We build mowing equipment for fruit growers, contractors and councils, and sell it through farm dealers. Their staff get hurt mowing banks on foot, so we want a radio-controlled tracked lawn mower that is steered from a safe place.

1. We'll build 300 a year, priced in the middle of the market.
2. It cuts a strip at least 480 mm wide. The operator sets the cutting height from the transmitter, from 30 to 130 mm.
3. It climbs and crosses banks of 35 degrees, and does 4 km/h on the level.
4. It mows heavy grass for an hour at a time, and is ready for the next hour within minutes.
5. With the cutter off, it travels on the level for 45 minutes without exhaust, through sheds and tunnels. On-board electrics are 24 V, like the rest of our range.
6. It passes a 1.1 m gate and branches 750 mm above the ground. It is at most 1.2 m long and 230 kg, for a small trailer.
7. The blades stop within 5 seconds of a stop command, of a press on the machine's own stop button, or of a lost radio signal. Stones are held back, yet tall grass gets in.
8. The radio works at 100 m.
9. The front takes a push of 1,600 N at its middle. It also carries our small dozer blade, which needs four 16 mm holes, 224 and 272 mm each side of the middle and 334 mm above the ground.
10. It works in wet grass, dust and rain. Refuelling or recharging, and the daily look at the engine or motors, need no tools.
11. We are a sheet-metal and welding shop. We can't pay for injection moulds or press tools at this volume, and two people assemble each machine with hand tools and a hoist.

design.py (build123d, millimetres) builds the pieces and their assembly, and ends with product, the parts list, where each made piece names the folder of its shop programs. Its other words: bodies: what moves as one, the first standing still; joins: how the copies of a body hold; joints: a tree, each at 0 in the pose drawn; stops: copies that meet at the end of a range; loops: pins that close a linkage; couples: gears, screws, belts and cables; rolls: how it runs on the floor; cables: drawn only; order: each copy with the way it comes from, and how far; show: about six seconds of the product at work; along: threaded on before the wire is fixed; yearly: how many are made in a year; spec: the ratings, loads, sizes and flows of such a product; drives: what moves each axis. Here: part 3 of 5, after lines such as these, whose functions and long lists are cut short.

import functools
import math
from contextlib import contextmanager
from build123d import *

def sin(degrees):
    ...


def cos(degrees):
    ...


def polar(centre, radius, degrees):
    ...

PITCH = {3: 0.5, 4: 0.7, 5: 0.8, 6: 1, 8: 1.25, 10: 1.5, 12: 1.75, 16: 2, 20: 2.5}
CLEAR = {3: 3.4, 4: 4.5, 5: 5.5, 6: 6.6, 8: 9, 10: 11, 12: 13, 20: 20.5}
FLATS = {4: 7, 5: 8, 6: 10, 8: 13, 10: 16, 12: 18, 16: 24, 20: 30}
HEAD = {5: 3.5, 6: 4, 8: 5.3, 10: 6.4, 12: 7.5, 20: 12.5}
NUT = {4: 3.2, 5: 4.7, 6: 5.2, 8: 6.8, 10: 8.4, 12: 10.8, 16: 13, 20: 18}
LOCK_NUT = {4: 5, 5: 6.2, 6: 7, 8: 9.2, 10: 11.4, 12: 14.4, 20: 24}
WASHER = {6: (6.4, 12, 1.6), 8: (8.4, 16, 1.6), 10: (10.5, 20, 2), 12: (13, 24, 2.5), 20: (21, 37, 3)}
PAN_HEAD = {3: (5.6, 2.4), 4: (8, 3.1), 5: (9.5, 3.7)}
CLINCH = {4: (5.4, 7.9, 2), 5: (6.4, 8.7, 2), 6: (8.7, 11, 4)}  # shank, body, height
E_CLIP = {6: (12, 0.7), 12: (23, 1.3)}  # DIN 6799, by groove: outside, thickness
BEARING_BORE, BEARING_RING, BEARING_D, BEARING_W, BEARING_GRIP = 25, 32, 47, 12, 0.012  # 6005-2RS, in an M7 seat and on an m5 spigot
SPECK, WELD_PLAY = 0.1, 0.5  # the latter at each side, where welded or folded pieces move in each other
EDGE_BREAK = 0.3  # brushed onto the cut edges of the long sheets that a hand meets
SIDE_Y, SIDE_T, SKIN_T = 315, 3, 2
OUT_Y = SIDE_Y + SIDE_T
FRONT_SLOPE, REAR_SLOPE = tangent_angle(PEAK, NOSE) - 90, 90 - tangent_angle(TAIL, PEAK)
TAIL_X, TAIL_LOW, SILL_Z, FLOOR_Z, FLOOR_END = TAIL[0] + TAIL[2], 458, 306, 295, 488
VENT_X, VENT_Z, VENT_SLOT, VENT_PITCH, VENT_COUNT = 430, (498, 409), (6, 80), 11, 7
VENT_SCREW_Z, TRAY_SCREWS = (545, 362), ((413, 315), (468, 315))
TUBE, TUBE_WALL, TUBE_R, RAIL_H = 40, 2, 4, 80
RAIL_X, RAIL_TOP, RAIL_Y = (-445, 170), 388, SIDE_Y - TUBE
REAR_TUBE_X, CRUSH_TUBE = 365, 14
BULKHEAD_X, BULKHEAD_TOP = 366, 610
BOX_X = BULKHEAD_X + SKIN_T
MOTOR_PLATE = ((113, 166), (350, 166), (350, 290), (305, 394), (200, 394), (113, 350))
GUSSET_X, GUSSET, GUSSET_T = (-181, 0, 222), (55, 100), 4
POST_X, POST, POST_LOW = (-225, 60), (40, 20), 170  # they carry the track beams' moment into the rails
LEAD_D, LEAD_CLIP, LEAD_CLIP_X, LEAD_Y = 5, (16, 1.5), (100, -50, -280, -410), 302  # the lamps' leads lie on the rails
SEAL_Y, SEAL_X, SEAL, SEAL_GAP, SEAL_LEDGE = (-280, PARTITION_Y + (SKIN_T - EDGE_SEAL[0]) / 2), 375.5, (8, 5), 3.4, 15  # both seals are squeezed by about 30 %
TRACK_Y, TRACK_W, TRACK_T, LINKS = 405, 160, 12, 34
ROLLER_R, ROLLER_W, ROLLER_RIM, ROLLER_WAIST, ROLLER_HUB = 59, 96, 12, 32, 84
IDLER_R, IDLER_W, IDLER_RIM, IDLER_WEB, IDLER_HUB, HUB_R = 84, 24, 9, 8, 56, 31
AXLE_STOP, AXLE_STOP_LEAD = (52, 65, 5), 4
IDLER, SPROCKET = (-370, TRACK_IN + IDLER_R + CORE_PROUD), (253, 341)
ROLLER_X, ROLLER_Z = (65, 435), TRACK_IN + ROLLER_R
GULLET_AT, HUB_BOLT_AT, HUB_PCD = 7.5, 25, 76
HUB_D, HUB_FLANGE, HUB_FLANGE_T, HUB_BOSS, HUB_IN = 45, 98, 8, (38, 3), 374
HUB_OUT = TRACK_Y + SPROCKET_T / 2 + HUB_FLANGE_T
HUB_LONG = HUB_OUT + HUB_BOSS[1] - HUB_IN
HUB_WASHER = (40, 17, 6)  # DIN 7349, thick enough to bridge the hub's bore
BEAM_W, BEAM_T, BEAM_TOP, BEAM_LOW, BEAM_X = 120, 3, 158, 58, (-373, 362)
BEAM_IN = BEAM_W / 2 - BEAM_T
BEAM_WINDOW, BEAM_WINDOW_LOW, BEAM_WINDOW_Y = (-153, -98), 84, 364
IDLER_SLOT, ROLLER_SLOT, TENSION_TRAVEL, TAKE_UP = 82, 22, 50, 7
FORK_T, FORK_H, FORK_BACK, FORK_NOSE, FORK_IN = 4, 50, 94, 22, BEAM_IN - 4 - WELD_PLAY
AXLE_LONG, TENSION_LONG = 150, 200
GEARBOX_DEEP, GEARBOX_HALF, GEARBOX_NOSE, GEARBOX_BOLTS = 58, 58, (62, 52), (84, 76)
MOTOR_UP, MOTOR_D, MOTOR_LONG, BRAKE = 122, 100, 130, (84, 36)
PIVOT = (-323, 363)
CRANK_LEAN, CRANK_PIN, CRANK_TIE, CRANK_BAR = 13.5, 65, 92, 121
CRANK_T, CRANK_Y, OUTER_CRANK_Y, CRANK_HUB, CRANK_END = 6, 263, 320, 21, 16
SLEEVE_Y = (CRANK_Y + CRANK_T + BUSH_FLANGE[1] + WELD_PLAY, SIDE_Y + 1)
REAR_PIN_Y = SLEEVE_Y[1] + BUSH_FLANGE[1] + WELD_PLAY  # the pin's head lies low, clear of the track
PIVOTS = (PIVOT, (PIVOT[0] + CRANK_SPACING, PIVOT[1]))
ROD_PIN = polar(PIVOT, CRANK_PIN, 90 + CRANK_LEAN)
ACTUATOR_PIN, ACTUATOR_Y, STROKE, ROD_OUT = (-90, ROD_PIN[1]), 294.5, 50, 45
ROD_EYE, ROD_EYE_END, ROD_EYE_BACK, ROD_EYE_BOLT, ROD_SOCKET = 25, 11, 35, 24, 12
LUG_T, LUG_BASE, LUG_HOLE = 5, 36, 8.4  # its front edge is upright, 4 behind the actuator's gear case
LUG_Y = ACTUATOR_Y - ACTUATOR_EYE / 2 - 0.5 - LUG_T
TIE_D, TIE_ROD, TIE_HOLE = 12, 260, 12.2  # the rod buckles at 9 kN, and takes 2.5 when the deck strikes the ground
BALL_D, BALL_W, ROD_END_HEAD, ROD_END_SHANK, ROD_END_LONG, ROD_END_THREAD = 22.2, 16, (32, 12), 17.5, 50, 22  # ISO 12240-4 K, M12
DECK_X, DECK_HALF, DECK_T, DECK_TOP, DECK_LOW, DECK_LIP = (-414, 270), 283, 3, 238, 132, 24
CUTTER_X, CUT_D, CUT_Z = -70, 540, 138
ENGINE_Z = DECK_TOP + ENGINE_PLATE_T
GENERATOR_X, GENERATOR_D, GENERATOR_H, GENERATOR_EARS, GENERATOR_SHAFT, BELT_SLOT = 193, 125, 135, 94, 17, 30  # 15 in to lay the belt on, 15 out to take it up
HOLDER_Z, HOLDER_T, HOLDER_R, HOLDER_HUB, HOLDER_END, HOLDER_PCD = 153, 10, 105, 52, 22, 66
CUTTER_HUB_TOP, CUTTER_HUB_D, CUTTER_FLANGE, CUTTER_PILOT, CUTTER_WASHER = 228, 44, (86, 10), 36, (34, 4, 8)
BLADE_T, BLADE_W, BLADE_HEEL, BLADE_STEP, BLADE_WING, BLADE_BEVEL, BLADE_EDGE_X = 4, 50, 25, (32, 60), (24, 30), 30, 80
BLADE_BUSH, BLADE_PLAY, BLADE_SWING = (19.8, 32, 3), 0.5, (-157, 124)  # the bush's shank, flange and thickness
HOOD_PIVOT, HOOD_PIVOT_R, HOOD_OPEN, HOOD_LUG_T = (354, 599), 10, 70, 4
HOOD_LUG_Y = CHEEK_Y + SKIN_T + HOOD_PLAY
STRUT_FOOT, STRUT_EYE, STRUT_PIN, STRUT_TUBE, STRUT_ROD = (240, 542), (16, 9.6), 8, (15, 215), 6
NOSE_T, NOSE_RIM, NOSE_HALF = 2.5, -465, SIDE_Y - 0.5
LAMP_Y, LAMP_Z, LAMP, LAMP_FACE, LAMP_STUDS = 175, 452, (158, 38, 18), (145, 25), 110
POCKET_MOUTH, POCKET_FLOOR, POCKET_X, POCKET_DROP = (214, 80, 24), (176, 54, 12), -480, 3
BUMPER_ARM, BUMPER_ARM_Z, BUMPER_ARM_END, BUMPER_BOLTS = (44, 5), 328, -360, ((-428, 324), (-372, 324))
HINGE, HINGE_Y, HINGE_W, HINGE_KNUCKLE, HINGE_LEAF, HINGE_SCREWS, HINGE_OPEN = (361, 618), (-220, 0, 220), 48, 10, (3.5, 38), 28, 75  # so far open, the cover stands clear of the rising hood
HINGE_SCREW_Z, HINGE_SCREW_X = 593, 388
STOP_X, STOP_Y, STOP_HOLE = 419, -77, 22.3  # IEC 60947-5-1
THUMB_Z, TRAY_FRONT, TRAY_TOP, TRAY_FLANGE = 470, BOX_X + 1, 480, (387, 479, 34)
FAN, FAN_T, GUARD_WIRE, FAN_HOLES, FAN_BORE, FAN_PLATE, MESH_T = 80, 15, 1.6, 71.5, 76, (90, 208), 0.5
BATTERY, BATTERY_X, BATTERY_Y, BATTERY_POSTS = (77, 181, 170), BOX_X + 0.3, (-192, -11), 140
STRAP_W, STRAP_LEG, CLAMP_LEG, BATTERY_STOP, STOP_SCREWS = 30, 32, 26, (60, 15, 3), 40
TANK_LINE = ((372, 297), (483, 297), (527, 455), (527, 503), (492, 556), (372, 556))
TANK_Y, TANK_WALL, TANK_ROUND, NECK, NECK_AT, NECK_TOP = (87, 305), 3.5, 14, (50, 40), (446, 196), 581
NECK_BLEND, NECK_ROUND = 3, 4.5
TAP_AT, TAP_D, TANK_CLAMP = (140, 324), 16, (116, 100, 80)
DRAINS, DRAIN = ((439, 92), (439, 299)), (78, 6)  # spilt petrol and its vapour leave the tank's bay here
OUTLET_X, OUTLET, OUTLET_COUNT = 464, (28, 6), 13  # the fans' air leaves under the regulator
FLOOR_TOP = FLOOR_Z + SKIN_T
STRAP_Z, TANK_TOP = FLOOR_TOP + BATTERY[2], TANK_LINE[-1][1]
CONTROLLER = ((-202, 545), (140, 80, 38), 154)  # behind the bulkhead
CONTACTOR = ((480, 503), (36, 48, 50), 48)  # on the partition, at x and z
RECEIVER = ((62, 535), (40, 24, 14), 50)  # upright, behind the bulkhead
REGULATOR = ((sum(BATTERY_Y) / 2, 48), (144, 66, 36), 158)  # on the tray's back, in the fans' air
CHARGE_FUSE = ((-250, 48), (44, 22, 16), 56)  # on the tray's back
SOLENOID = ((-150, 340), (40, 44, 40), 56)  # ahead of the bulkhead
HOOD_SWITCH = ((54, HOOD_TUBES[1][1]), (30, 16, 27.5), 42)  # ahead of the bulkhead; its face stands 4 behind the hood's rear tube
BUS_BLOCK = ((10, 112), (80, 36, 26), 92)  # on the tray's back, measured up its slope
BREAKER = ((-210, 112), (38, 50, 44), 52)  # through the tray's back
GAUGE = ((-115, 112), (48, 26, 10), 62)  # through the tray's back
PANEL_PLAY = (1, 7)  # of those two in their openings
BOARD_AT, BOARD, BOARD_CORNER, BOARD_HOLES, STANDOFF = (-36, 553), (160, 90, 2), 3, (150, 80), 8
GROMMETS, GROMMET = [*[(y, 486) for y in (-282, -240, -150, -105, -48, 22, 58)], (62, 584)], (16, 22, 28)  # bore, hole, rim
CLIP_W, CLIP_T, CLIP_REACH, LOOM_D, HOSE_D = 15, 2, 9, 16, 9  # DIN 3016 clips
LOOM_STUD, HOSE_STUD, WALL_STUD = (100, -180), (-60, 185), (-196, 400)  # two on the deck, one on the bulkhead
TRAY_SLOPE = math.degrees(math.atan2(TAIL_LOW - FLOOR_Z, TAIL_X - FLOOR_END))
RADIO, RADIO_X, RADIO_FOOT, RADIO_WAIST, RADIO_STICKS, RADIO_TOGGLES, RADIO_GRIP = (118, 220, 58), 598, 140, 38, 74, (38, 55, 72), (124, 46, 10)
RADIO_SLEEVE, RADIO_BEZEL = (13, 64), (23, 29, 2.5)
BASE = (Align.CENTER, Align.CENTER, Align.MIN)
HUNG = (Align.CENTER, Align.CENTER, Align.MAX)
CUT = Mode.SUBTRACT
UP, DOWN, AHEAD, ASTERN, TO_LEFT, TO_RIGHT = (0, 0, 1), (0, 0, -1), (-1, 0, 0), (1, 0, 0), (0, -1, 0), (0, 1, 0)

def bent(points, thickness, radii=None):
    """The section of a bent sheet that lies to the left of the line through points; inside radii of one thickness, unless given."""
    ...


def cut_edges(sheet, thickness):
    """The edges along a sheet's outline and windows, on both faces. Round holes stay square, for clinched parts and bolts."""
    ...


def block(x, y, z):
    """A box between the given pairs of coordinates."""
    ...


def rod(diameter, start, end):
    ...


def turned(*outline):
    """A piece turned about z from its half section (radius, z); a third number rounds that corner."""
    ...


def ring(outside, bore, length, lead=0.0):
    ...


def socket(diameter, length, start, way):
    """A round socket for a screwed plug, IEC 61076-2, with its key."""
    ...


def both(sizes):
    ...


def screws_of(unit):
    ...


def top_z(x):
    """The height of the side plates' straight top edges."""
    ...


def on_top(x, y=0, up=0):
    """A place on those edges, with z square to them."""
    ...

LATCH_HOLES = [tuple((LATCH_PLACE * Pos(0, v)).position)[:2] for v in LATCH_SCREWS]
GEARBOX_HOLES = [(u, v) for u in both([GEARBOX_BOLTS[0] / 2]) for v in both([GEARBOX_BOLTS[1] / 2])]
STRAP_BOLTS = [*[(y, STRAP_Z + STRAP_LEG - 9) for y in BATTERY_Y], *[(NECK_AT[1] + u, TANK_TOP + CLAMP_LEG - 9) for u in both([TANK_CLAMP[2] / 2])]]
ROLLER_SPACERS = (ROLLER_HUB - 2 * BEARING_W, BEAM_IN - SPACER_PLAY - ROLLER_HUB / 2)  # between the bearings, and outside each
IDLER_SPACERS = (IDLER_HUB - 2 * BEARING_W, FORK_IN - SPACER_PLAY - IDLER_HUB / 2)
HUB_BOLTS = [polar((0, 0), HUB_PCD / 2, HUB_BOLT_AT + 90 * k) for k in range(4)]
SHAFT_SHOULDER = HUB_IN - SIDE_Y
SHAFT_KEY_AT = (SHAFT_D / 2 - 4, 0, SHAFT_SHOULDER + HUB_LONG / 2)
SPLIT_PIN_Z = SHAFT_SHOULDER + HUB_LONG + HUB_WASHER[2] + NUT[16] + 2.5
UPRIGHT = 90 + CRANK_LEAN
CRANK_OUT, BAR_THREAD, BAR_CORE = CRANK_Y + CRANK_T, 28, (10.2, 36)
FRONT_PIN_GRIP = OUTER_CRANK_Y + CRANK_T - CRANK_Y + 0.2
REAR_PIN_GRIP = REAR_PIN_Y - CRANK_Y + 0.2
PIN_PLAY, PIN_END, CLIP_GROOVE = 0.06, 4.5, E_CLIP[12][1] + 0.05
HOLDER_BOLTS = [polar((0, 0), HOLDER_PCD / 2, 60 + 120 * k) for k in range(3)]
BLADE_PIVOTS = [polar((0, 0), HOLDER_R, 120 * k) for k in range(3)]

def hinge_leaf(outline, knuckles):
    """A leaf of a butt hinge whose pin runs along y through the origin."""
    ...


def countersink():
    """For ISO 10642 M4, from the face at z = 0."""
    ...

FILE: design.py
HINGE_FIXED_SCREWS = [Pos(BULKHEAD_X - HINGE_LEAF[0], u, HINGE_SCREW_Z) * Rot(0, -90, 0) for u in both([HINGE_SCREWS / 2])]
HINGE_MOVING_SCREWS = [on_top(HINGE_SCREW_X, u, SKIN_T + HINGE_LEAF[0]) for u in both([HINGE_SCREWS / 2])]
FROM_HINGE = Pos(-HINGE[0], 0, -HINGE[1])


@functools.cache
def make_hinge_leaf():
    thick, long = HINGE_LEAF
    corners = [tuple(on_top(x, 0, SKIN_T + up).position)[::2] for x, up in ((HINGE[0], 0), (HINGE[0] + long + 2, 0), (HINGE[0] + long + 2, thick), (HINGE[0], thick))]
    with BuildPart() as leaf:
        add(hinge_leaf(corners, [both([HINGE_W / 4 - SPECK])]))
        add(rod(5, (0, -HINGE_W / 2, 0), (0, HINGE_W / 2, 0)))
        with Locations(*[FROM_HINGE * place for place in HINGE_MOVING_SCREWS]):
            add(countersink(), mode=CUT)
    return leaf.part


def make_hinge():
    thick, long = HINGE_LEAF
    with BuildPart() as leaf:
        add(hinge_leaf(((BULKHEAD_X - thick, HINGE[1] - long), (BULKHEAD_X, HINGE[1] - long), (BULKHEAD_X, BULKHEAD_TOP + 2), (BULKHEAD_X - thick, HINGE[1] - 2)),
                       [(-HINGE_W / 2, -HINGE_W / 4), (HINGE_W / 4, HINGE_W / 2)]))
        with BuildPart():  # the stop for the open cover
            with BuildSketch(Plane.XZ):
                Polygon((0, 0), polar((0, 0), 9, HINGE_OPEN - 20), polar((0, 0), 9, HINGE_OPEN + 30), align=None)
            extrude(amount=HINGE_W / 2, both=True)
            Box(40, HINGE_W / 2, 40, mode=CUT)
            add(block((-20, 20), both([HINGE_W]), (-20, 20)) & (Rot(0, REAR_SLOPE - HINGE_OPEN, 0) * block((-30, 30), both([HINGE_W]), (HINGE_FACE, -30))), mode=CUT)
        add(rod(5.1, (0, -HINGE_W, 0), (0, HINGE_W, 0)), mode=CUT)
        with Locations(*[FROM_HINGE * place for place in HINGE_FIXED_SCREWS]):
            add(countersink(), mode=CUT)
    return leaf.part


HINGE_FACE = SKIN_T + HINGE_LEAF[0] - (HINGE[1] - top_z(HINGE[0])) * cos(REAR_SLOPE)  # the moving leaf's upper face, above the pin
TRAY_BACK = Pos(FLOOR_END, 0, FLOOR_Z) * Location(Plane((0, 0, 0), x_dir=(0, 1, 0), z_dir=(sin(TRAY_SLOPE), 0, -cos(TRAY_SLOPE))))  # x across, y up its slope, z outward
STRAP_FOOT_X = BATTERY_X + BATTERY[0] + SKIN_T + 14
BATTERY_STOP_AT = Pos(BATTERY_X + BATTERY[0] / 2 + 8, BATTERY_Y[0] - BATTERY[1] / 2 - BATTERY_STOP[1] / 2 - 0.3, FLOOR_TOP)
TRAY_STUDS = [p for unit in (BUS_BLOCK, REGULATOR, CHARGE_FUSE, BREAKER, GAUGE) for p in screws_of(unit)]


def make_tray(brushed=True):
    half, (front, rear, high) = SIDE_Y - 2 * SPECK, TRAY_FLANGE
    floor_half = half - 2 * SKIN_T - 1
    with BuildPart() as tray:
        with BuildSketch(Plane.XZ):
            add(bent(((TRAY_FRONT, FLOOR_Z), (FLOOR_END, FLOOR_Z), (TAIL_X, TAIL_LOW), (TAIL_X, TRAY_TOP)), SKIN_T))
        extrude(amount=half, both=True)
        for way in both([1]):
            relief = (way * floor_half, way * SIDE_Y)
            add(block((BOX_X, FLOOR_END), relief, (FLOOR_Z - 1, FLOOR_Z + 5)), mode=CUT)
            add(TRAY_BACK * block(relief, (-5, 8), (-6, 1)), mode=CUT)
        with BuildSketch(Plane.YZ.offset(front)):
            add(bent(((-half, FLOOR_Z + high), (-half, FLOOR_Z), (half, FLOOR_Z), (half, FLOOR_Z + high)), SKIN_T))
        extrude(amount=rear - front)
        for x, z in TRAY_SCREWS:
            add(rod(CLINCH[5][0], (x, -SIDE_Y, z), (x, SIDE_Y, z)), mode=CUT)
        add(rod(CLINCH[5][0], (TAIL_X - 5, 0, THUMB_Z), (TAIL_X, 0, THUMB_Z)), mode=CUT)
        with Locations(*[(STRAP_FOOT_X, y, FLOOR_Z) for y in BATTERY_Y]):
            Cylinder(CLINCH[6][0] / 2, SKIN_T, align=BASE, mode=CUT)
        with Locations(BATTERY_STOP_AT), GridLocations(STOP_SCREWS, 0, 2, 1):
            Cylinder(2, SKIN_T, align=HUNG, mode=CUT)
        with BuildSketch(Plane.XY.offset(FLOOR_Z)):
            with Locations(*DRAINS):
                SlotOverall(*DRAIN)
            with Locations((OUTLET_X, REGULATOR[0][0])), GridLocations(0, VENT_PITCH, 1, OUTLET_COUNT):
                SlotOverall(*OUTLET)
        extrude(amount=SKIN_T, mode=CUT)
        with BuildSketch(Plane(TRAY_BACK)):
            with Locations(*TRAY_STUDS):
                Circle(2)
            for place, size, _ in (BREAKER, GAUGE):
                with Locations(place):
                    RectangleRounded(size[0] + PANEL_PLAY[0], size[1] + PANEL_PLAY[1], 1)
        extrude(amount=-SKIN_T, mode=CUT)
        if brushed:
            chamfer(cut_edges(tray.part, SKIN_T), EDGE_BREAK)
    return tray.part


def make_thumb_screw():
    """DIN 653 M5 x 10."""
    return turned((0, 4), (9.5, 4), (10, 3.5), (10, 0), (2.5, 0), (2.5, -9.5), (2, -10), (0, -10))


FAN_MID = sum(VENT_Z) / 2
FAN_SCREWS = [(u, z - FAN_MID + u) for z in VENT_Z for u in both([FAN_HOLES / 2])]


def make_vent_frame():
    """Holds the mesh behind the vents, and on the left the fans."""
    with BuildPart() as frame:
        with BuildSketch():
            RectangleRounded(*FAN_PLATE, 5)
            for diameter, places in ((FAN_BORE, [(0, z - FAN_MID) for z in VENT_Z]), (4, FAN_SCREWS), (CLINCH[6][0], [(0, z - FAN_MID) for z in VENT_SCREW_Z])):
                with Locations(*places):
                    Circle(diameter / 2, mode=CUT)
        extrude(amount=SKIN_T)
    return frame.part


def make_vent_mesh():
    with BuildPart() as mesh:
        with BuildSketch():
            Rectangle(*FAN_PLATE)
            with Locations(*[(0, z - FAN_MID) for z in VENT_SCREW_Z]):
                Circle(CLEAR[6] / 2, mode=CUT)
        extrude(amount=MESH_T)
    return mesh.part


def make_fan():
    with BuildPart() as fan:
        with BuildSketch():
            RectangleRounded(FAN, FAN, 4)
            Circle(FAN_BORE / 2, mode=CUT)
            with GridLocations(FAN_HOLES, FAN_HOLES, 2, 2):
                Circle(CLEAR[4] / 2, mode=CUT)
        extrude(amount=FAN_T)
        Cylinder(16, FAN_T - 2, align=BASE)
        with PolarLocations(FAN_BORE / 4, 4, 45):
            Box(FAN_BORE / 2 + 1, 3, 3, align=BASE)
        with Locations((0, 0, FAN_T / 2 + 1)), PolarLocations(25, 7):
            Box(22, 14, 1.2, rotation=(30, 0, 0))
    return fan.part


def make_fan_guard():
    with BuildPart() as guard:
        with BuildSketch():
            for radius in range(FAN_BORE // 2, 10, -8):
                Circle(radius + GUARD_WIRE / 2)
                Circle(radius - GUARD_WIRE / 2, mode=CUT)
            with PolarLocations(0, 2, 45, 180):
                Rectangle(FAN_HOLES / cos(45), GUARD_WIRE)
            with GridLocations(FAN_HOLES, FAN_HOLES, 2, 2):
                Circle(CLEAR[4] / 2 + GUARD_WIRE)
                Circle(CLEAR[4] / 2, mode=CUT)
        extrude(amount=GUARD_WIRE)
    return guard.part


def make_battery():
    with BuildPart() as battery:
        Box(*BATTERY, align=BASE)
        fillet(battery.edges(), 3)
        with Locations((15, 0, BATTERY[2])), GridLocations(0, BATTERY_POSTS, 1, 2):
            Cylinder(7, 6, align=BASE)
    return battery.part


def make_battery_strap():
    back = BATTERY_X + BATTERY[0]
    with BuildPart() as strap:
        with BuildSketch(Plane.XZ):
            add(bent(((BOX_X, STRAP_Z + STRAP_LEG), (BOX_X, STRAP_Z), (back, STRAP_Z), (back, FLOOR_TOP), (STRAP_FOOT_X + 9, FLOOR_TOP)), SKIN_T))
        extrude(amount=STRAP_W / 2, both=True)
        add(rod(CLEAR[6], (BOX_X, 0, STRAP_BOLTS[0][1]), (BOX_X + 5, 0, STRAP_BOLTS[0][1])), mode=CUT)
        add(rod(CLEAR[6], (STRAP_FOOT_X, 0, FLOOR_Z), (STRAP_FOOT_X, 0, FLOOR_TOP + 5)), mode=CUT)
    return strap.part


def make_tank_clamp():
    with BuildPart() as clamp:
        with BuildSketch(Plane.XZ):
            add(bent(((BOX_X, TANK_TOP + CLAMP_LEG), (BOX_X, TANK_TOP), (BOX_X + TANK_CLAMP[0], TANK_TOP)), SKIN_T))
        extrude(amount=TANK_CLAMP[1] / 2, both=True)
        fillet(clamp.edges().filter_by(Axis.Z).group_by(Axis.X)[-1], 35)
        for y, z in STRAP_BOLTS[2:]:
            add(rod(CLEAR[6], (BOX_X, y - NECK_AT[1], z), (BOX_X + 5, y - NECK_AT[1], z)), mode=CUT)
        with Locations((NECK_AT[0], 0, TANK_TOP)):
            Cylinder(NECK[0] / 2 + NECK_BLEND + 0.1, SKIN_T, align=BASE, mode=CUT)
    return clamp.part


def make_battery_stop():
    with BuildPart() as stop:
        Box(*BATTERY_STOP, align=BASE)
        with GridLocations(STOP_SCREWS, 0, 2, 1):
            Hole(CLEAR[4] / 2)
    return stop.part


def tank_form(inset):
    """The tank as a solid, so far inside its outer face, centred on y = 0."""
    half = (TANK_Y[1] - TANK_Y[0]) / 2
    with BuildPart() as form:
        with BuildSketch(Plane.XZ):
            Polygon(*TANK_LINE, align=None)
            if inset:
                offset(amount=-inset, kind=Kind.INTERSECTION)
        extrude(amount=half - inset, both=True)
        fillet(form.edges(), TANK_ROUND - inset)
        neck, shoulder = NECK[0] / 2 - inset, TANK_TOP - inset
        with Locations((NECK_AT[0], 0)):
            add(turned((0, shoulder - 5), (neck + 8, shoulder - 5), (neck + 8, shoulder), (neck, shoulder, NECK_BLEND + inset), (neck, NECK_TOP - inset, NECK_ROUND - inset), (0, NECK_TOP - inset)))
    return form.part


def make_fuel_tank():
    with BuildPart() as tank:
        add(tank_form(0))
        add(tank_form(TANK_WALL), mode=CUT)
        add(rod(NECK[1], (NECK_AT[0], 0, TANK_TOP), (NECK_AT[0], 0, NECK_TOP)), mode=CUT)
        add(rod(TAP_D, (BOX_X, TAP_AT[0] - NECK_AT[1], TAP_AT[1]), (BOX_X + 20, TAP_AT[0] - NECK_AT[1], TAP_AT[1])), mode=CUT)
    return tank.part


def make_fuel_cap():
    """A vented cap whose rubber plug spreads under the neck's rim, z = 0."""
    bore = NECK[1] / 2
    with BuildPart() as cap:
        add(turned((0, 9), (27, 9), (30, 6), (30, -8), (26, -8), (26, 0), (bore, 0), (bore, -TANK_WALL), (bore + 0.8, -TANK_WALL - 2), (bore - 2, -12), (0, -12)))
        with Locations((0, 0, 9)):
            Box(10, 46, 7, align=BASE)
        with PolarLocations(32, 12):
            Cylinder(3.5, 30, mode=CUT)
    return cap.part


def make_fuel_tap():
    """Pushed into the tank's wall, z = 0, in its rubber bush."""
    with BuildPart() as tap:
        add(turned((2.5, -10), (TAP_D / 2 - 1, -10), (TAP_D / 2 + 0.8, -TANK_WALL - 2), (TAP_D / 2, -TANK_WALL), (TAP_D / 2, 0), (11, 0), (11, 3), (8, 3), (8, 30), (3.5, 30), (3.5, 44), (2.5, 44)))
        add(block(both([2]), (6, 14), (16, 28)))
    return tap.part

def make_grommet():
    """The membrane, which is pierced for each lead and closes round it, isn't drawn"""
    bore, hole, rim = (d / 2 for d in GROMMET)
    return turned((bore, -2), (rim, -2), (rim, 0), (hole, 0), (hole, SKIN_T), (hole + 1.5, SKIN_T), (hole, SKIN_T + 2), (bore, SKIN_T + 2))


def clip_eye(bore):
    """The middle of a clip's loop, from its stud; the loop runs along x."""
    return 0, CLIP_REACH + bore / 2, CLIP_T + bore / 2


def cable_clip(bore):
    with BuildPart() as clip:
        with BuildSketch(Plane.YZ):
            Polygon((-7, 0), (clip_eye(bore)[1], 0), (clip_eye(bore)[1], CLIP_T), (-7, CLIP_T), align=None)
            with Locations(clip_eye(bore)[1:]):
                Circle(bore / 2 + CLIP_T - SPECK)
                Circle(bore / 2 + SPECK, mode=CUT)
        extrude(amount=CLIP_W / 2, both=True)
        Hole(CLEAR[5] / 2)
    return clip.part


def make_loom_clip():
    return cable_clip(LOOM_D)


def make_hose_clip():
    return cable_clip(HOSE_D)


# ---------------------------------------------------------------- electric units

FOOT_T, POLE = 3, (6, 9)  # a stud for a ring lug: across, high
CONTROLLER_POLES = {name: (16 * (k - 3.5), -28) for k, name in enumerate(("left U", "left V", "left W", "right U", "right V", "right W", "minus", "plus"))}
CONTROLLER_SOCKETS = {name: (12, 8, (u, 30, CONTROLLER[1][2]), UP) for name, u in (("left", -24), ("right", 8), ("board", 48))}
RECEIVER_SOCKETS = {name: (8, 6, (u, 0, RECEIVER[1][2]), UP) for name, u in (("board", -10), ("aerial", 10))}
REGULATOR_DECK = (18, 12)  # at each end, for the poles: wide, high
REGULATOR_POLES = {name: (side * (REGULATOR[1][0] - REGULATOR_DECK[0]) / 2, v) for name, side, v in (("plus", 1, -14), ("minus", 1, 14), ("U", -1, -20), ("V", -1, 0), ("W", -1, 20))}
BREAKER_POLES = {name: (u, v) for name, u, v in (("battery plus", 9, 16), ("battery minus", -9, 16), ("plus", 9, -16), ("minus", -9, -16))}


def cased_unit(unit, way=1):
    """A case on a foot with two screw holes. The foot stands on z = 0, and the case rises from it, or with way = -1 hangs through the panel."""
    _, (across, high, deep), spacing = unit
    with BuildPart() as case:
        with BuildSketch():
            RectangleRounded(spacing + 12, high + 2 * PANEL_PLAY[1] * (way < 0), 3)
            with GridLocations(spacing, 0, 2, 1):
                Circle(CLEAR[4] / 2, mode=CUT)
        extrude(amount=FOOT_T)
        with BuildSketch():
            RectangleRounded(across, high, 3)
        extrude(amount=way * deep)
    return case.part


def make_motor_controller():
    across, high, deep = CONTROLLER[1]
    with BuildPart() as unit:
        add(cased_unit(CONTROLLER))
        with Locations((0, 0, deep)):
            with GridLocations(10, 0, 12, 1):
                Box(5, high / 2, 16, mode=CUT)
            with Locations(*CONTROLLER_POLES.values()):
                Cylinder(POLE[0] / 2, POLE[1], align=BASE)
        for place in CONTROLLER_SOCKETS.values():
            add(socket(*place))
    return unit.part


def studded(unit, count, spacing):
    with BuildPart() as piece:
        add(cased_unit(unit))
        with Locations((0, 0, unit[1][2])), GridLocations(spacing, 0, count, 1):
            Cylinder(POLE[0] / 2, POLE[1], align=BASE)
    return piece.part


def make_contactor():
    return studded(CONTACTOR, 2, 20)


def make_starter_solenoid():
    return studded(SOLENOID, 2, 24)


def make_hood_switch():
    return cased_unit(HOOD_SWITCH)


def make_bus_block():
    return studded(BUS_BLOCK, 4, 20)


def make_charge_fuse():
    return studded(CHARGE_FUSE, 2, 30)


def make_receiver():
    with BuildPart() as unit:
        add(cased_unit(RECEIVER))
        for place in RECEIVER_SOCKETS.values():
            add(socket(*place))
    return unit.part


def make_regulator():
    """Its fins run up the tray's slope."""
    (across, high, deep), (wide, floor) = REGULATOR[1], REGULATOR_DECK
    with BuildPart() as unit:
        add(cased_unit(REGULATOR))
        with Locations((0, 0, floor)):
            with GridLocations(7, 0, 15, 1):
                Box(4.5, high, deep, align=BASE, mode=CUT)
            with GridLocations(across - wide, 0, 2, 1):
                Box(wide, high, deep, align=BASE, mode=CUT)
            with Locations(*REGULATOR_POLES.values()):
                Cylinder(POLE[0] / 2, POLE[1], align=BASE)
    return unit.part


def make_breaker():
    with BuildPart() as unit:
        add(cased_unit(BREAKER, -1))
        add(block(both([15]), (2, 10), (FOOT_T, FOOT_T + 10)))
        with Locations(*[(u, v, -BREAKER[1][2]) for u, v in BREAKER_POLES.values()]):
            Cylinder(POLE[0] / 2, POLE[1], align=HUNG)
    return unit.part


def make_battery_gauge():
    return cased_unit(GAUGE, -1)


def make_relay_board():
    with BuildPart() as board:
        with BuildSketch():
            RectangleRounded(*BOARD[:2], BOARD_CORNER)
            with GridLocations(BOARD_HOLES[0] / 2, BOARD_HOLES[1], 3, 2):
                Circle(1.6, mode=CUT)
        extrude(amount=BOARD[2])
    return board.part


def make_stop_button():
    with BuildPart() as button:
        add(turned((0, -16), (11, -16), (11, 1), (15, 1), (15, 16), (20, 18), (20, 28), (0, 28)))
        fillet(button.edges().group_by(Axis.Z)[-1], 5)
    return button.part


def make_stop_disc():
    return ring(60, STOP_HOLE, 1)


def make_stop_contacts():
    """Screws on to the button's barrel from below the cover, z = 0."""
    with BuildPart() as contacts:
        add(rod(25, (0, 0, 0), (0, 0, -6)))
        add(block(both([15]), both([18]), (-6, -42)))
        add(rod(22, (0, 0, 0), (0, 0, -16)), mode=CUT)
    return contacts.part


def make_transmitter():
    long, wide, _ = RADIO
    with BuildPart() as case:
        for z, across, along in ((0, RADIO_FOOT, long - 14), (14, wide - 6, long - 4), (RADIO_WAIST, wide, long)):
            with BuildSketch(Plane.XY.offset(z)):
                RectangleRounded(along, across, 18)
        loft(ruled=True)
    return case.part


RADIO_GRIP_FEET = [(x, y) for x in both([RADIO[0] / 2 - 16]) for y in both([RADIO[1] / 2 - 20])]


def make_transmitter_top():
    (long, wide, high), (bore, rim, proud) = RADIO, RADIO_BEZEL
    with BuildPart() as top:
        with BuildSketch(Plane.XY.offset(RADIO_WAIST)):
            RectangleRounded(long, wide, 18)
        extrude(amount=high - RADIO_WAIST)
        fillet(top.edges().group_by(Axis.Z)[-1], 7)
        with Locations((0, 0, high)):
            with GridLocations(0, 2 * RADIO_STICKS, 1, 2):
                Cylinder(bore, 8, mode=CUT)
                add(turned((bore, 0), (rim, 0), (rim - proud, proud), (bore, proud)))
            Box(52, 76, 2, mode=CUT)
            Box(6, 2 * RADIO_STICKS, 0.5, align=BASE, mode=CUT)
    return top.part


def make_transmitter_controls():
    """Gimbals, sticks, display, knob, toggles and buttons, on one chassis."""
    high = RADIO[2]
    with BuildPart() as controls:
        add(block(both([26]), both([38]), (high - 1, high + 0.5)))
        add(block(both([3]), both([RADIO_STICKS]), (high, high + 0.5)))
        for y in both([RADIO_STICKS]):
            with Locations((0, y, high - 4)):
                add(turned((0, 0), (23, 0), (23, 4.5), (19, 4.5), (17, 2), (8, 2), (3, 8), (3, 20), (5, 20), (5, 34), (0, 35)))
        add(block((-47, -35), both([RADIO_TOGGLES[-1] + 6]), (high, high + 0.5)))
        add(block((-41, 41), both([3]), (high, high + 0.5)))
        add(block((35, 41), both([40]), (high, high + 0.5)))
        with Locations((-41, 0, high)):
            Cylinder(9, 15, align=BASE)
            with Locations(*[(0, y) for y in both(RADIO_TOGGLES)]):
                add(turned((0, 0), (4.5, 0), (4.5, 6), (1.5, 6), (2, 19), (0, 20)))
        with Locations((38, 0, high)), GridLocations(0, 14, 1, 6):
            Cylinder(4, 3, align=BASE)
    return controls.part


def make_transmitter_grip():
    """The one on +y."""
    reach, rise, tube = RADIO_GRIP
    (x, _), (_, y), high = RADIO_GRIP_FEET[2], RADIO_GRIP_FEET[1], RADIO[2]
    with BuildPart() as grip:
        with BuildLine() as way:
            FilletPolyline((-x, y - 4, high - 6), (-x - 12, reach, high + rise), (x + 12, reach, high + rise), (x, y - 4, high - 6), radius=16)
        with BuildSketch(Plane(way.line @ 0, z_dir=way.line % 0)):
            Circle(tube / 2)
        sweep()
        add(rod(RADIO_SLEEVE[0], *[(u, reach, high + rise) for u in both([RADIO_SLEEVE[1] / 2])]))
        split(bisect_by=Plane.XY.offset(high + 0.5))
    return grip.part


# ---------------------------------------------------------------- standard parts


def hex_head(flats, height):
    with BuildPart() as head:
        with BuildSketch():
            RegularPolygon(flats / 2, 6, major_radius=False)
        extrude(amount=height)
        rise = flats * 0.06
        add(turned((0, 0), (flats / 2, 0), (flats * 0.6, rise), (flats * 0.6, height - rise), (flats / 2, height), (0, height)), mode=Mode.INTERSECT)
    return head.part


def hex_socket(flats, top):
    with BuildPart() as socket:
        with BuildSketch(Plane.XY.offset(top)):
            RegularPolygon(flats / 2, 6, major_radius=False)
        extrude(amount=-0.6 * flats)
    return socket.part


def shank(d, length):
    return turned((0, 0), (d / 2, 0), (d / 2, 0.5 - length), (d / 2 - 0.5, -length), (0, -length))


def hex_bolt(d, length):
    with BuildPart() as bolt:
        add(hex_head(FLATS[d], HEAD[d]))
        add(shank(d, length))
    return bolt.part


def hex_nut(d):
    with BuildPart() as nut:
        add(hex_head(FLATS[d], NUT[d]))
        Hole(d / 2)
    return nut.part


def lock_nut(d):
    with BuildPart() as nut:
        add(hex_nut(d))
        add(turned((d / 2, NUT[d]), (FLATS[d] * 0.47, NUT[d]), (FLATS[d] * 0.4, LOCK_NUT[d]), (d / 2, LOCK_NUT[d])))
    return nut.part


def washer(d):
    return ring(WASHER[d][1], WASHER[d][0], WASHER[d][2])


def pan_screw(d, length):
    across, high = PAN_HEAD[d]
    with BuildPart() as screw:
        add(turned((0, 0), (across / 2, 0), (across / 2, 0.45 * high), (0.3 * across, high), (0, high)))
        add(shank(d, length))
        with Locations((0, 0, high)), PolarLocations(0, 2, 0, 180):
            Box(d, 0.2 * d, high, mode=CUT)
    return screw.part


def countersunk_screw(d, length):
    with BuildPart() as screw:
        add(turned((0, 0), (1.12 * d, 0), (d / 2, -0.62 * d), (d / 2, -length), (0, -length)))
        add(hex_socket(2.5, 0), mode=CUT)
    return screw.part


def cap_screw(d, length):
    with BuildPart() as screw:
        add(turned((0, 0), (0.75 * d, 0), (0.75 * d, 0.9 * d), (0.66 * d, d), (0, d)))
        add(shank(d, length))
        add(hex_socket(10, d), mode=CUT)
    return screw.part


def clinch_nut(d):
    neck, body, high = CLINCH[d]
    return turned((d / 2, -0.9), (neck / 2, -0.9), (neck / 2, 0), (body / 2, 0), (body / 2, high), (d / 2, high))


def clinch_stud(d, length):
    """Flush with the sheet's far face, z = 0."""
    return turned((0, 0), (d / 2, 0), (d / 2, length - 0.5), (d / 2 - 0.5, length), (0, length))


def e_clip(groove):
    outside, thick = E_CLIP[groove]
    with BuildPart() as clip:
        add(ring(outside, groove, thick))
        add(block((0, outside), both([0.43 * groove]), (0, thick)), mode=CUT)
    return clip.part


def make_standoff():
    return ring(4.2, 3, STANDOFF + SKIN_T)


def make_bearing_inner_ring():
    return ring(BEARING_RING, BEARING_BORE, BEARING_W)


def make_bearing_outer_ring():
    return ring(BEARING_D, BEARING_RING + 0.1, BEARING_W)


# ---------------------------------------------------------------- where each copy goes, in the order of assembly

PLACES, BODIES, JOINS, JOINTS, LOOPS, COUPLES, STOPS, DRIVES, STEPS = {}, {"frame": []}, [], [], [], [], [], [], [[]]
SIDES = {"left": -1, "right": 1}
TRACK_TORQUE, ENGINE_TORQUE, ACTUATOR_FORCE = (69, 105), (26, 28), 2000  # N m, rated and peak; N
FLIP, UPRIGHT_PLATE = Rot(180, 0, 0), Rot(90, 0, 0)


def lift(distance):
    return Pos(0, 0, distance)


def outward(point, y, side):
    """At point (x, z), y from the middle on that side, with z pointing outward and y up."""
    return Pos(point[0], side * y, point[1]) * Rot(0, 0, 90 + 90 * side) * UPRIGHT_PLATE


def upright(point, y, side, thickness=0):
    """For a plate drawn as seen from the left, which fills y to y + thickness on that side."""
    return Pos(point[0], -y if side < 0 else y + thickness, point[1]) * UPRIGHT_PLATE


def crosswise(x, y, z, way):
    """With z pointing to the rear (way = 1) or ahead (-1), and y up."""
    return Location(Plane((x, y, z), x_dir=(0, way, 0), z_dir=(way, 0, 0)))


def spot(place, *point):
    return [round(v, 3) for v in (place * Pos(*point or (0, 0, 0))).position]


def axis_of(place):
    return [round(v, 6) for v in place.z_axis.direction]


def copy_of(piece, place, body):
    PLACES.setdefault(piece, []).append(place)
    name = f"{piece}-{len(PLACES[piece])}"
    BODIES.setdefault(body, []).append(name)
    return name


def step(names, way, travel):
    """way is a direction, or a list of moves from the place outward."""
    STEPS[-1].append({"put": names, "path": way} if isinstance(way[0], tuple) else {"put": names, "from": way, "travel": travel})


def put(piece, place, body="frame", way=None, travel=60, **joins):
    """Puts one copy in, along its own z unless way is given. joins: kind=[the copies that it is joined to]."""
    name = copy_of(piece, place, body)
    step([name], way or axis_of(place), travel)
    JOINS.extend([name, other, kind] for kind, others in joins.items() for other in others)
    return name


def put_unit(parts, way, travel):
    """Puts in the parts (piece, place, body) of one bought unit."""
    names = [copy_of(*part) for part in parts]
    step(names, way, travel)
    return names


def lay(piece, place, body):
    """An endless band is worked over its wheels while they are slack; "wound" stands for that"""
    name = copy_of(piece, place, body)
    STEPS[-1].append({"put": [name], "in_place": "wound"})
    return name


@contextmanager
def built_aside(name, way, travel=0):
    STEPS.append([])
    yield
    steps = STEPS.pop()
    STEPS[-1].append({"group": name, "steps": steps})
    step([f"@{name}"], way, travel)


def moves(place, distance, then):
    """A way out along the z of place, and then on by the given moves."""
    return [tuple(distance * v for v in axis_of(place)), *then]


def bolt_through(d, length, head, grip, body="frame", bolt_then=(), nut_then=()):
    """A hexagon bolt whose head bears at head, with a lock nut beyond the grip."""
    nut = head * lift(-grip) * FLIP
    put(f"Bolt M{d}x{length}", head, body, moves(head, length + 2, bolt_then))
    put(f"Lock nut M{d}", nut, body, moves(nut, length - grip + 1, nut_then))


def press_studs(d, length, faces, sheet, thickness, body="frame"):
    """Clinch studs that stand out of a sheet at faces."""
    for face in faces:
        put(f"Stud M{d}x{length}", face * lift(-thickness), body, axis_of(face * FLIP), length + 1, press=[sheet])


def run_nuts(d, faces, grip, body="frame"):
    for face in faces:
        put(f"Lock nut M{d}", face * lift(grip), body, travel=10)


def joint(name, kind, on, moves, at, axis, **more):
    JOINTS.append({"name": name, "type": kind, "on": on, "moves": moves, "at": list(at), "axis": list(axis), **more})


def at_side(point, y):
    return [point[0], y, point[1]]


def weld_frame():
    plates, rails, sleeves = {}, {}, {}
    for name, side in SIDES.items():
        out, inward = (0, side, 0), (0, -side, 0)
        with built_aside(f"{name} side", out, 200):
            plate = plates[side] = put(f"{name.title()} side plate", upright((0, 0), SIDE_Y, side))
            for point in LATCH_HOLES:
                put("Clinch nut M4", outward(point, SIDE_Y, side) * FLIP, press=[plate])
            rail = rails[side] = put("Side rail", Pos(0, side * (RAIL_Y + TUBE / 2), RAIL_TOP - RAIL_H / 2), way=inward, weld=[plate])
            sleeves[side] = [put("Pivot sleeve", outward(p, SLEEVE_Y[0], side), way=inward, weld=[rail]) for p in PIVOTS]
            for point in BUMPER_BOLTS:
                put("Crush tube", outward(point, RAIL_Y, side), way=inward, weld=[rail])
            for x in POST_X:
                put("Wall post", Pos(x, side * (SIDE_Y - POST[1] / 2), POST_LOW), way=inward, weld=[plate, rail])
            put("Actuator lug", upright((ACTUATOR_PIN[0], RAIL_TOP), LUG_Y, side, LUG_T), way=UP, weld=[rail])
            put("Strut stud", outward(STRUT_FOOT, SIDE_Y, side) * FLIP, weld=[plate])
            doubler = put("Motor plate", upright((0, 0), OUT_Y, side, SIDE_T), way=out, travel=100, weld=[plate])
            with built_aside(f"{name} beam", DOWN, 150):
                beam = put(f"{name.title()} track beam", upright((0, 0), TRACK_Y, side), weld=[plate])
                put("Tension plate", crosswise(BEAM_WINDOW[1], side * TRACK_Y, IDLER[1], 1), way=DOWN, travel=110, weld=[beam])
                for cheek in both([BEAM_IN - AXLE_STOP[2] / 2]):
                    put("Axle stop", upright((ROLLER_X[0], ROLLER_Z), TRACK_Y + cheek - AXLE_STOP[2] / 2, side, AXLE_STOP[2]), way=DOWN, travel=110, weld=[beam])
            for x in GUSSET_X:
                behind = x > MOTOR_PLATE[0][0]
                put("Gusset", crosswise(x, side * (OUT_Y + SIDE_T * behind), BEAM_TOP + SIDE_T, side), way=out, weld=[plate] + [doubler] * behind)
        if side < 0:
            front = put("Front tube", outward((RAIL_X[0] + TUBE / 2, RAIL_TOP - TUBE / 2), RAIL_Y, side) * FLIP, weld=[rail])
            rear = put("Rear tube", outward((REAR_TUBE_X, FLOOR_Z - TUBE / 2), SIDE_Y, side) * FLIP, weld=[plate])
            with built_aside("bulkhead", inward, 60):
                bulkhead = put("Bulkhead", crosswise(BULKHEAD_X, 0, 0, 1), way=inward, weld=[plate, rear])
                press_bulkhead(bulkhead)
            bar = put("Lamp bar", crosswise(POCKET_X + NOSE_T, 0, LAMP_Z, 1), way=inward, weld=[plate])
    JOINS.extend([[front, rails[1], "weld"], *[[copy, plates[1], "weld"] for copy in (rear, bulkhead, bar)]])
    for side in SIDES.values():
        put("Hood lug", upright((BULKHEAD_X, HOOD_PIVOT[1]), HOOD_LUG_Y, side, HOOD_LUG_T) * Rot(0, 0, 90), way=AHEAD, weld=[bulkhead])
        for sleeve, pivot in zip(sleeves[side], PIVOTS):
            put("Pivot bush", outward(pivot, SLEEVE_Y[1], side), press=[sleeve])
            put("Pivot bush", outward(pivot, SLEEVE_Y[0], side) * FLIP, press=[sleeve])
        for x, way in zip(RAIL_X, (-1, 1)):
            put("Rail plug", crosswise(x, side * (RAIL_Y + TUBE / 2), RAIL_TOP - RAIL_H / 2, way), travel=10, press=[rails[side]])
        for x in LEAD_CLIP_X:
            put("Lead clip", Pos(x, side * LEAD_Y, RAIL_TOP), travel=10, glue=[rails[side]])
    for y, z in GROMMETS:
        put("Grommet", crosswise(BULKHEAD_X, y, z, 1), way=AHEAD, snap=[bulkhead])
    put("Cover seal", on_top(SEAL_X, sum(SEAL_Y) / 2, -SEAL_GAP), glue=[bulkhead])


def mount_wheel(kind, body, carrier, point, side, hub, spacers, way):
    """A wheel on its two bearings, with the spacers that the axle bolt clamps; they are drawn in with a screw and plates, so that it is handled as one."""
    middle = outward(point, TRACK_Y, side)
    with built_aside(body, way, 220):
        wheel_copy = put(kind, middle, body)
        for end in (middle, middle * FLIP):
            seat = end * lift(hub / 2 - BEARING_W)
            inner, outer = put_unit([("Bearing inner ring", seat, carrier), ("Bearing outer ring", seat, body)], axis_of(end), 30)
            JOINS.append([outer, wheel_copy, "press"])
            put(f"{kind} spacer", end * lift(hub / 2) * FLIP, carrier, axis_of(end), 30, press=[inner])
            if end is middle:
                put(f"{kind} tube", middle * lift(-spacers[0] / 2), carrier, axis_of(middle * FLIP), 90)
    joint(body, "hinge", carrier, body, spot(middle), TO_LEFT)
    return wheel_copy


def axle(point, side, body):
    head = outward(point, TRACK_Y + BEAM_W / 2, side)
    bolt = put("Axle bolt", head, body, travel=AXLE_LONG + 2)
    put("Washer M20", head * lift(-BEAM_W) * FLIP, body, travel=32)
    put("Lock nut M20", head * lift(-BEAM_W - WASHER[20][2]) * FLIP, body, travel=30)
    return bolt


def mount_wheels(name, side):
    wheels, fork = {}, f"{name} fork"
    for which, x in zip(("middle", "rear"), ROLLER_X):
        body = f"{name} {which} roller"
        wheels[body] = mount_wheel("Roller", body, "frame", (x, ROLLER_Z), side, ROLLER_HUB, ROLLER_SPACERS, DOWN)
        axle((x, ROLLER_Z), side, "frame")
    back = crosswise(IDLER[0] + FORK_BACK, side * TRACK_Y, IDLER[1], 1)
    with built_aside(fork, AHEAD, 330):
        put("Idler fork", Pos(IDLER[0], side * TRACK_Y, IDLER[1]), fork)
        put("Tension screw", back * FLIP, fork, travel=TENSION_LONG + 2)
        put("Nut M12", back * lift(FORK_T), fork, travel=TENSION_LONG)
        for k in (2, 1):
            put("Nut M12", crosswise(BEAM_WINDOW[1] - k * NUT[12], side * TRACK_Y, IDLER[1], 1), f"{name} tension nuts", travel=50)
    wheels[f"{name} idler"] = mount_wheel("Idler", f"{name} idler", fork, IDLER, side, IDLER_HUB, IDLER_SPACERS, AHEAD)
    bolt = axle(IDLER, side, fork)
    turns = 360 * TENSION_TRAVEL / PITCH[12]
    # The new track ends this range at the front; the slot leaves TAKE_UP more for its stretch. The axle bolt is loosened first, and drawn up to 120 N m after
    joint(f"{name} tensioner", "slide", "frame", fork, spot(back), ASTERN, range=[0, TENSION_TRAVEL], after={f"{name} tension nuts": turns}, holds_by=[bolt, f"{name.title()} track beam-1"])
    joint(f"{name} tension nuts", "screw", fork, f"{name} tension nuts", spot(back), AHEAD, pitch=PITCH[12], range=[0, turns])
    return wheels


def mount_drive(name, side, wheels):
    body, face = f"{name} sprocket", outward(SPROCKET, SIDE_Y, side)
    motor, turned_to = face * Pos(0, MOTOR_UP, -GEARBOX_DEEP) * Rot(0, 180, 0), face * Rot(0, 0, -2 * GULLET_AT * (side > 0))
    case, shaft, _, _ = put_unit([("Gearbox", face, "frame"), ("Gearbox shaft", turned_to, body), ("Drive motor", motor, "frame"), ("Motor brake", motor * lift(MOTOR_LONG), "frame")],
                                 [(0, -side * 160, 0), (0, 0, 420)], 0)
    for u, v in GEARBOX_HOLES:
        put("Bolt M8x20", face * Pos(u, v, 2 * SIDE_T), travel=30)
    put("Sprocket key", turned_to * Pos(SHAFT_KEY_AT), body, list(turned_to.x_axis.direction), 150)
    hub = turned_to * lift(SHAFT_SHOULDER)
    with built_aside(body, (0, side, 0), 110):
        put("Sprocket hub", hub, body)
        sprocket = put("Sprocket", turned_to * lift(TRACK_Y - SIDE_Y), body, (0, -side, 0))
        for u, v in HUB_BOLTS:
            put("Hub bolt", hub * Pos(u, v, HUB_OUT - HUB_IN), body, travel=25)
    put("Hub washer", hub * lift(HUB_LONG), body, travel=35)
    put("Castle nut", hub * lift(HUB_LONG + HUB_WASHER[2]), body, travel=35)
    put("Split pin", turned_to * lift(SPLIT_PIN_Z) * Rot(0, 90, 0), body, travel=35)
    track = lay("Track", upright((0, 0), TRACK_Y, side), "frame")
    joint(body, "hinge", "frame", body, spot(face), TO_LEFT)
    # 900 W at 3500 rpm through 30:1, which is 3.8 km/h; a bank of 45 degrees takes 67 N m. On the level, at the generator's 28 V, the motor reaches 4350 rpm and 4.7 km/h.
    DRIVES.append({"joint": body, "by": [case, shaft], "rated": TRACK_TORQUE[0], "peak": TRACK_TORQUE[1], "speed": 700, "brake": True})
    COUPLES.extend({"follows": wheel_body, "drive": body, "between": [copy, sprocket], "belt": track} for wheel_body, copy in wheels.items())


def pin_and_clip(piece, head, grip, body, way=None):
    pin = put(piece, head, body, way, grip + PIN_END + 1)
    put("E-clip 12", head * lift(-grip - E_CLIP[12][1]) * Rot(0, 0, -90), body, UP, 30, snap=[pin])
    return pin


def mount_cranks():
    bar = polar(PIVOT, CRANK_BAR, UPRIGHT)
    with built_aside("front crank", UP, 320):
        cross_bar = put("Cross bar", upright(bar, 0, -1), "front crank")
        for side in SIDES.values():
            put("Front crank", upright(PIVOT, CRANK_Y, side, CRANK_T), "front crank", (0, side, 0), weld=[cross_bar])
    joint("lift", "hinge", "frame", "front crank", at_side(PIVOT, 0), TO_LEFT)
    for name, side in SIDES.items():
        body = f"{name} rear crank"
        put("Rear crank", upright(PIVOTS[1], CRANK_Y, side, CRANK_T), body, UP, 320)
        pin_and_clip("Rear pivot pin", outward(PIVOTS[1], REAR_PIN_Y, side), REAR_PIN_GRIP, body)
        joint(body, "hinge", "frame", body, at_side(PIVOTS[1], side * CRANK_Y), TO_LEFT)


def mount_actuator(name, side):
    case_body, rod_body, crank_body, out = f"{name} actuator", f"{name} actuator rod", "front crank", (0, side, 0)
    place, eye = upright(ACTUATOR_PIN, ACTUATOR_Y, side), upright(ROD_PIN, ACTUATOR_Y, side)
    with built_aside(case_body, [(0, 0, 24), (0, -side * 3, 0), (0, 0, 300)]):
        case, piston = put_unit([("Actuator", place, case_body), ("Actuator rod", place, rod_body)], UP, 60)
        put("Rod eye", eye, rod_body, AHEAD, 30)
        bolt_through(8, 35, outward((ROD_PIN[0] + ROD_EYE_BOLT, ROD_PIN[1]), ACTUATOR_Y + ROD_EYE / 2, side), ROD_EYE, rod_body)
        put("Actuator bush", outward(ACTUATOR_PIN, LUG_Y + LUG_T, side) * FLIP, way=out)
    bolt_through(8, 50, outward(ACTUATOR_PIN, OUT_Y, side), OUT_Y - LUG_Y)
    put("Rod eye spacer", outward(ROD_PIN, CRANK_OUT, side), crank_body, AHEAD, 30)
    put("Rod eye bush", outward(ROD_PIN, CRANK_OUT, side) * FLIP, crank_body, out)
    bar = polar(PIVOT, CRANK_BAR, UPRIGHT)
    put("Crank spacer", outward(bar, CRANK_OUT, side), crank_body)
    put("Outer crank", upright(PIVOT, OUTER_CRANK_Y, side, CRANK_T), crank_body, out)
    pin_and_clip("Front pivot pin", outward(PIVOT, OUTER_CRANK_Y + CRANK_T, side), FRONT_PIN_GRIP, crank_body)
    put("Cap screw M12x80", outward(bar, OUTER_CRANK_Y + CRANK_T, side), crank_body, travel=85)
    bolt_through(10, 80, outward(ROD_PIN, OUTER_CRANK_Y + CRANK_T, side), OUTER_CRANK_Y + CRANK_T - CRANK_Y, crank_body, nut_then=[(25, 0, 0), (0, 0, 300)])
    joint(f"{name} actuator swing", "hinge", "frame", case_body, spot(place), TO_LEFT)
    joint(f"{name} lift", "slide", case_body, rod_body, spot(place), AHEAD, range=[-ROD_OUT, STROKE - ROD_OUT])
    STOPS.extend({"joint": f"{name} lift", "at": end, "between": [piston, case]} for end in (-ROD_OUT, STROKE - ROD_OUT))
    LOOPS.append({"between": [rod_body, crank_body], "at": spot(eye), "axis": TO_LEFT})
    DRIVES.append({"joint": f"{name} lift", "by": [case, piston], "rated": ACTUATOR_FORCE, "peak": 1.25 * ACTUATOR_FORCE, "speed": 8, "brake": True})  # its screw locks itself


def mount_tie_rod(name, side):
    body, y = f"{name} tie rod", CRANK_Y - WASHER[TIE_D][2] - BALL_W / 2
    eyes, cranks = [polar(p, CRANK_TIE, UPRIGHT) for p in PIVOTS], ("front crank", f"{name} rear crank")
    middle = (eyes[0][0] + eyes[1][0]) / 2
    with built_aside(body, [(0, -side * 20, 0), (40, 0, 0), (0, 0, 250)]):
        put("Tie rod", crosswise(middle + TIE_ROD / 2, side * y, eyes[0][1], 1), body)
        for eye, crank_body, way in zip(eyes, cranks, (-1, 1)):
            put(f"Nut M{TIE_D}", crosswise(eye[0] - way * (ROD_END_LONG + NUT[TIE_D]), side * y, eye[1], way), body, travel=35)
            end = upright(eye, y, side) * Rot(0, 0, 90 + 90 * way)
            put_unit([("Rod end", end, body), ("Rod end ball", end, crank_body)], (way, 0, 0), 20)
    for eye, crank_body in zip(eyes, cranks):
        put(f"Washer M{TIE_D}", outward(eye, CRANK_Y - WASHER[TIE_D][2], side), crank_body, ASTERN if eye is eyes[1] else AHEAD, 30)
        bolt_through(TIE_D, 45, outward(eye, y - BALL_W / 2, side) * FLIP, CRANK_OUT - y + BALL_W / 2, crank_body, [(25, 0, 0), (0, 0, 300)], [(25, 0, 0), (0, 0, 300)])
    joint(body, "hinge", "front crank", body, at_side(eyes[0], side * y), TO_LEFT)  # both ends are ball joints that work as hinges
    LOOPS.append({"between": [body, cranks[1]], "at": at_side(eyes[1], side * y), "axis": TO_LEFT})


ENGINE, GENERATOR = Pos(CUTTER_X, 0, ENGINE_Z), Pos(GENERATOR_X, 0, DECK_TOP)
LOOM_CLIP, HOSE_CLIP, WALL_CLIP = Pos(*LOOM_STUD, DECK_TOP), Pos(*HOSE_STUD, DECK_TOP), crosswise(BULKHEAD_X, *WALL_STUD, -1) * Rot(0, 0, -90)


def mount_cutter():
    holder = Pos(CUTTER_X, 0, HOLDER_Z)
    with built_aside("cutter", DOWN, 60):
        put("Blade holder", holder, "cutter")
        for k, pivot in enumerate(BLADE_PIVOTS):
            under, body = holder * Pos(*pivot) * Rot(0, 0, 120 * k), f"blade {k + 1}"
            put("Blade", under * lift(CUT_Z - HOLDER_Z), body, DOWN)
            put("Blade bush", under, "cutter", DOWN)
            grip = BLADE_T + BLADE_PLAY + BLADE_BUSH[2]
            bolt_through(12, 35, under * lift(-grip) * FLIP, grip + HOLDER_T, "cutter")
            joint(body, "hinge", "cutter", body, spot(under), UP, range=BLADE_SWING)
    for u, v in HOLDER_BOLTS:
        put("Bolt M8x20", holder * Pos(u, v) * FLIP, "cutter", travel=20)
    seat = holder * lift(0.5) * FLIP
    put("Cutter washer", holder * lift(0.5 + CUTTER_WASHER[2]), "cutter", DOWN)
    put("Cutter bolt", seat * lift(CUTTER_WASHER[1]), "cutter")
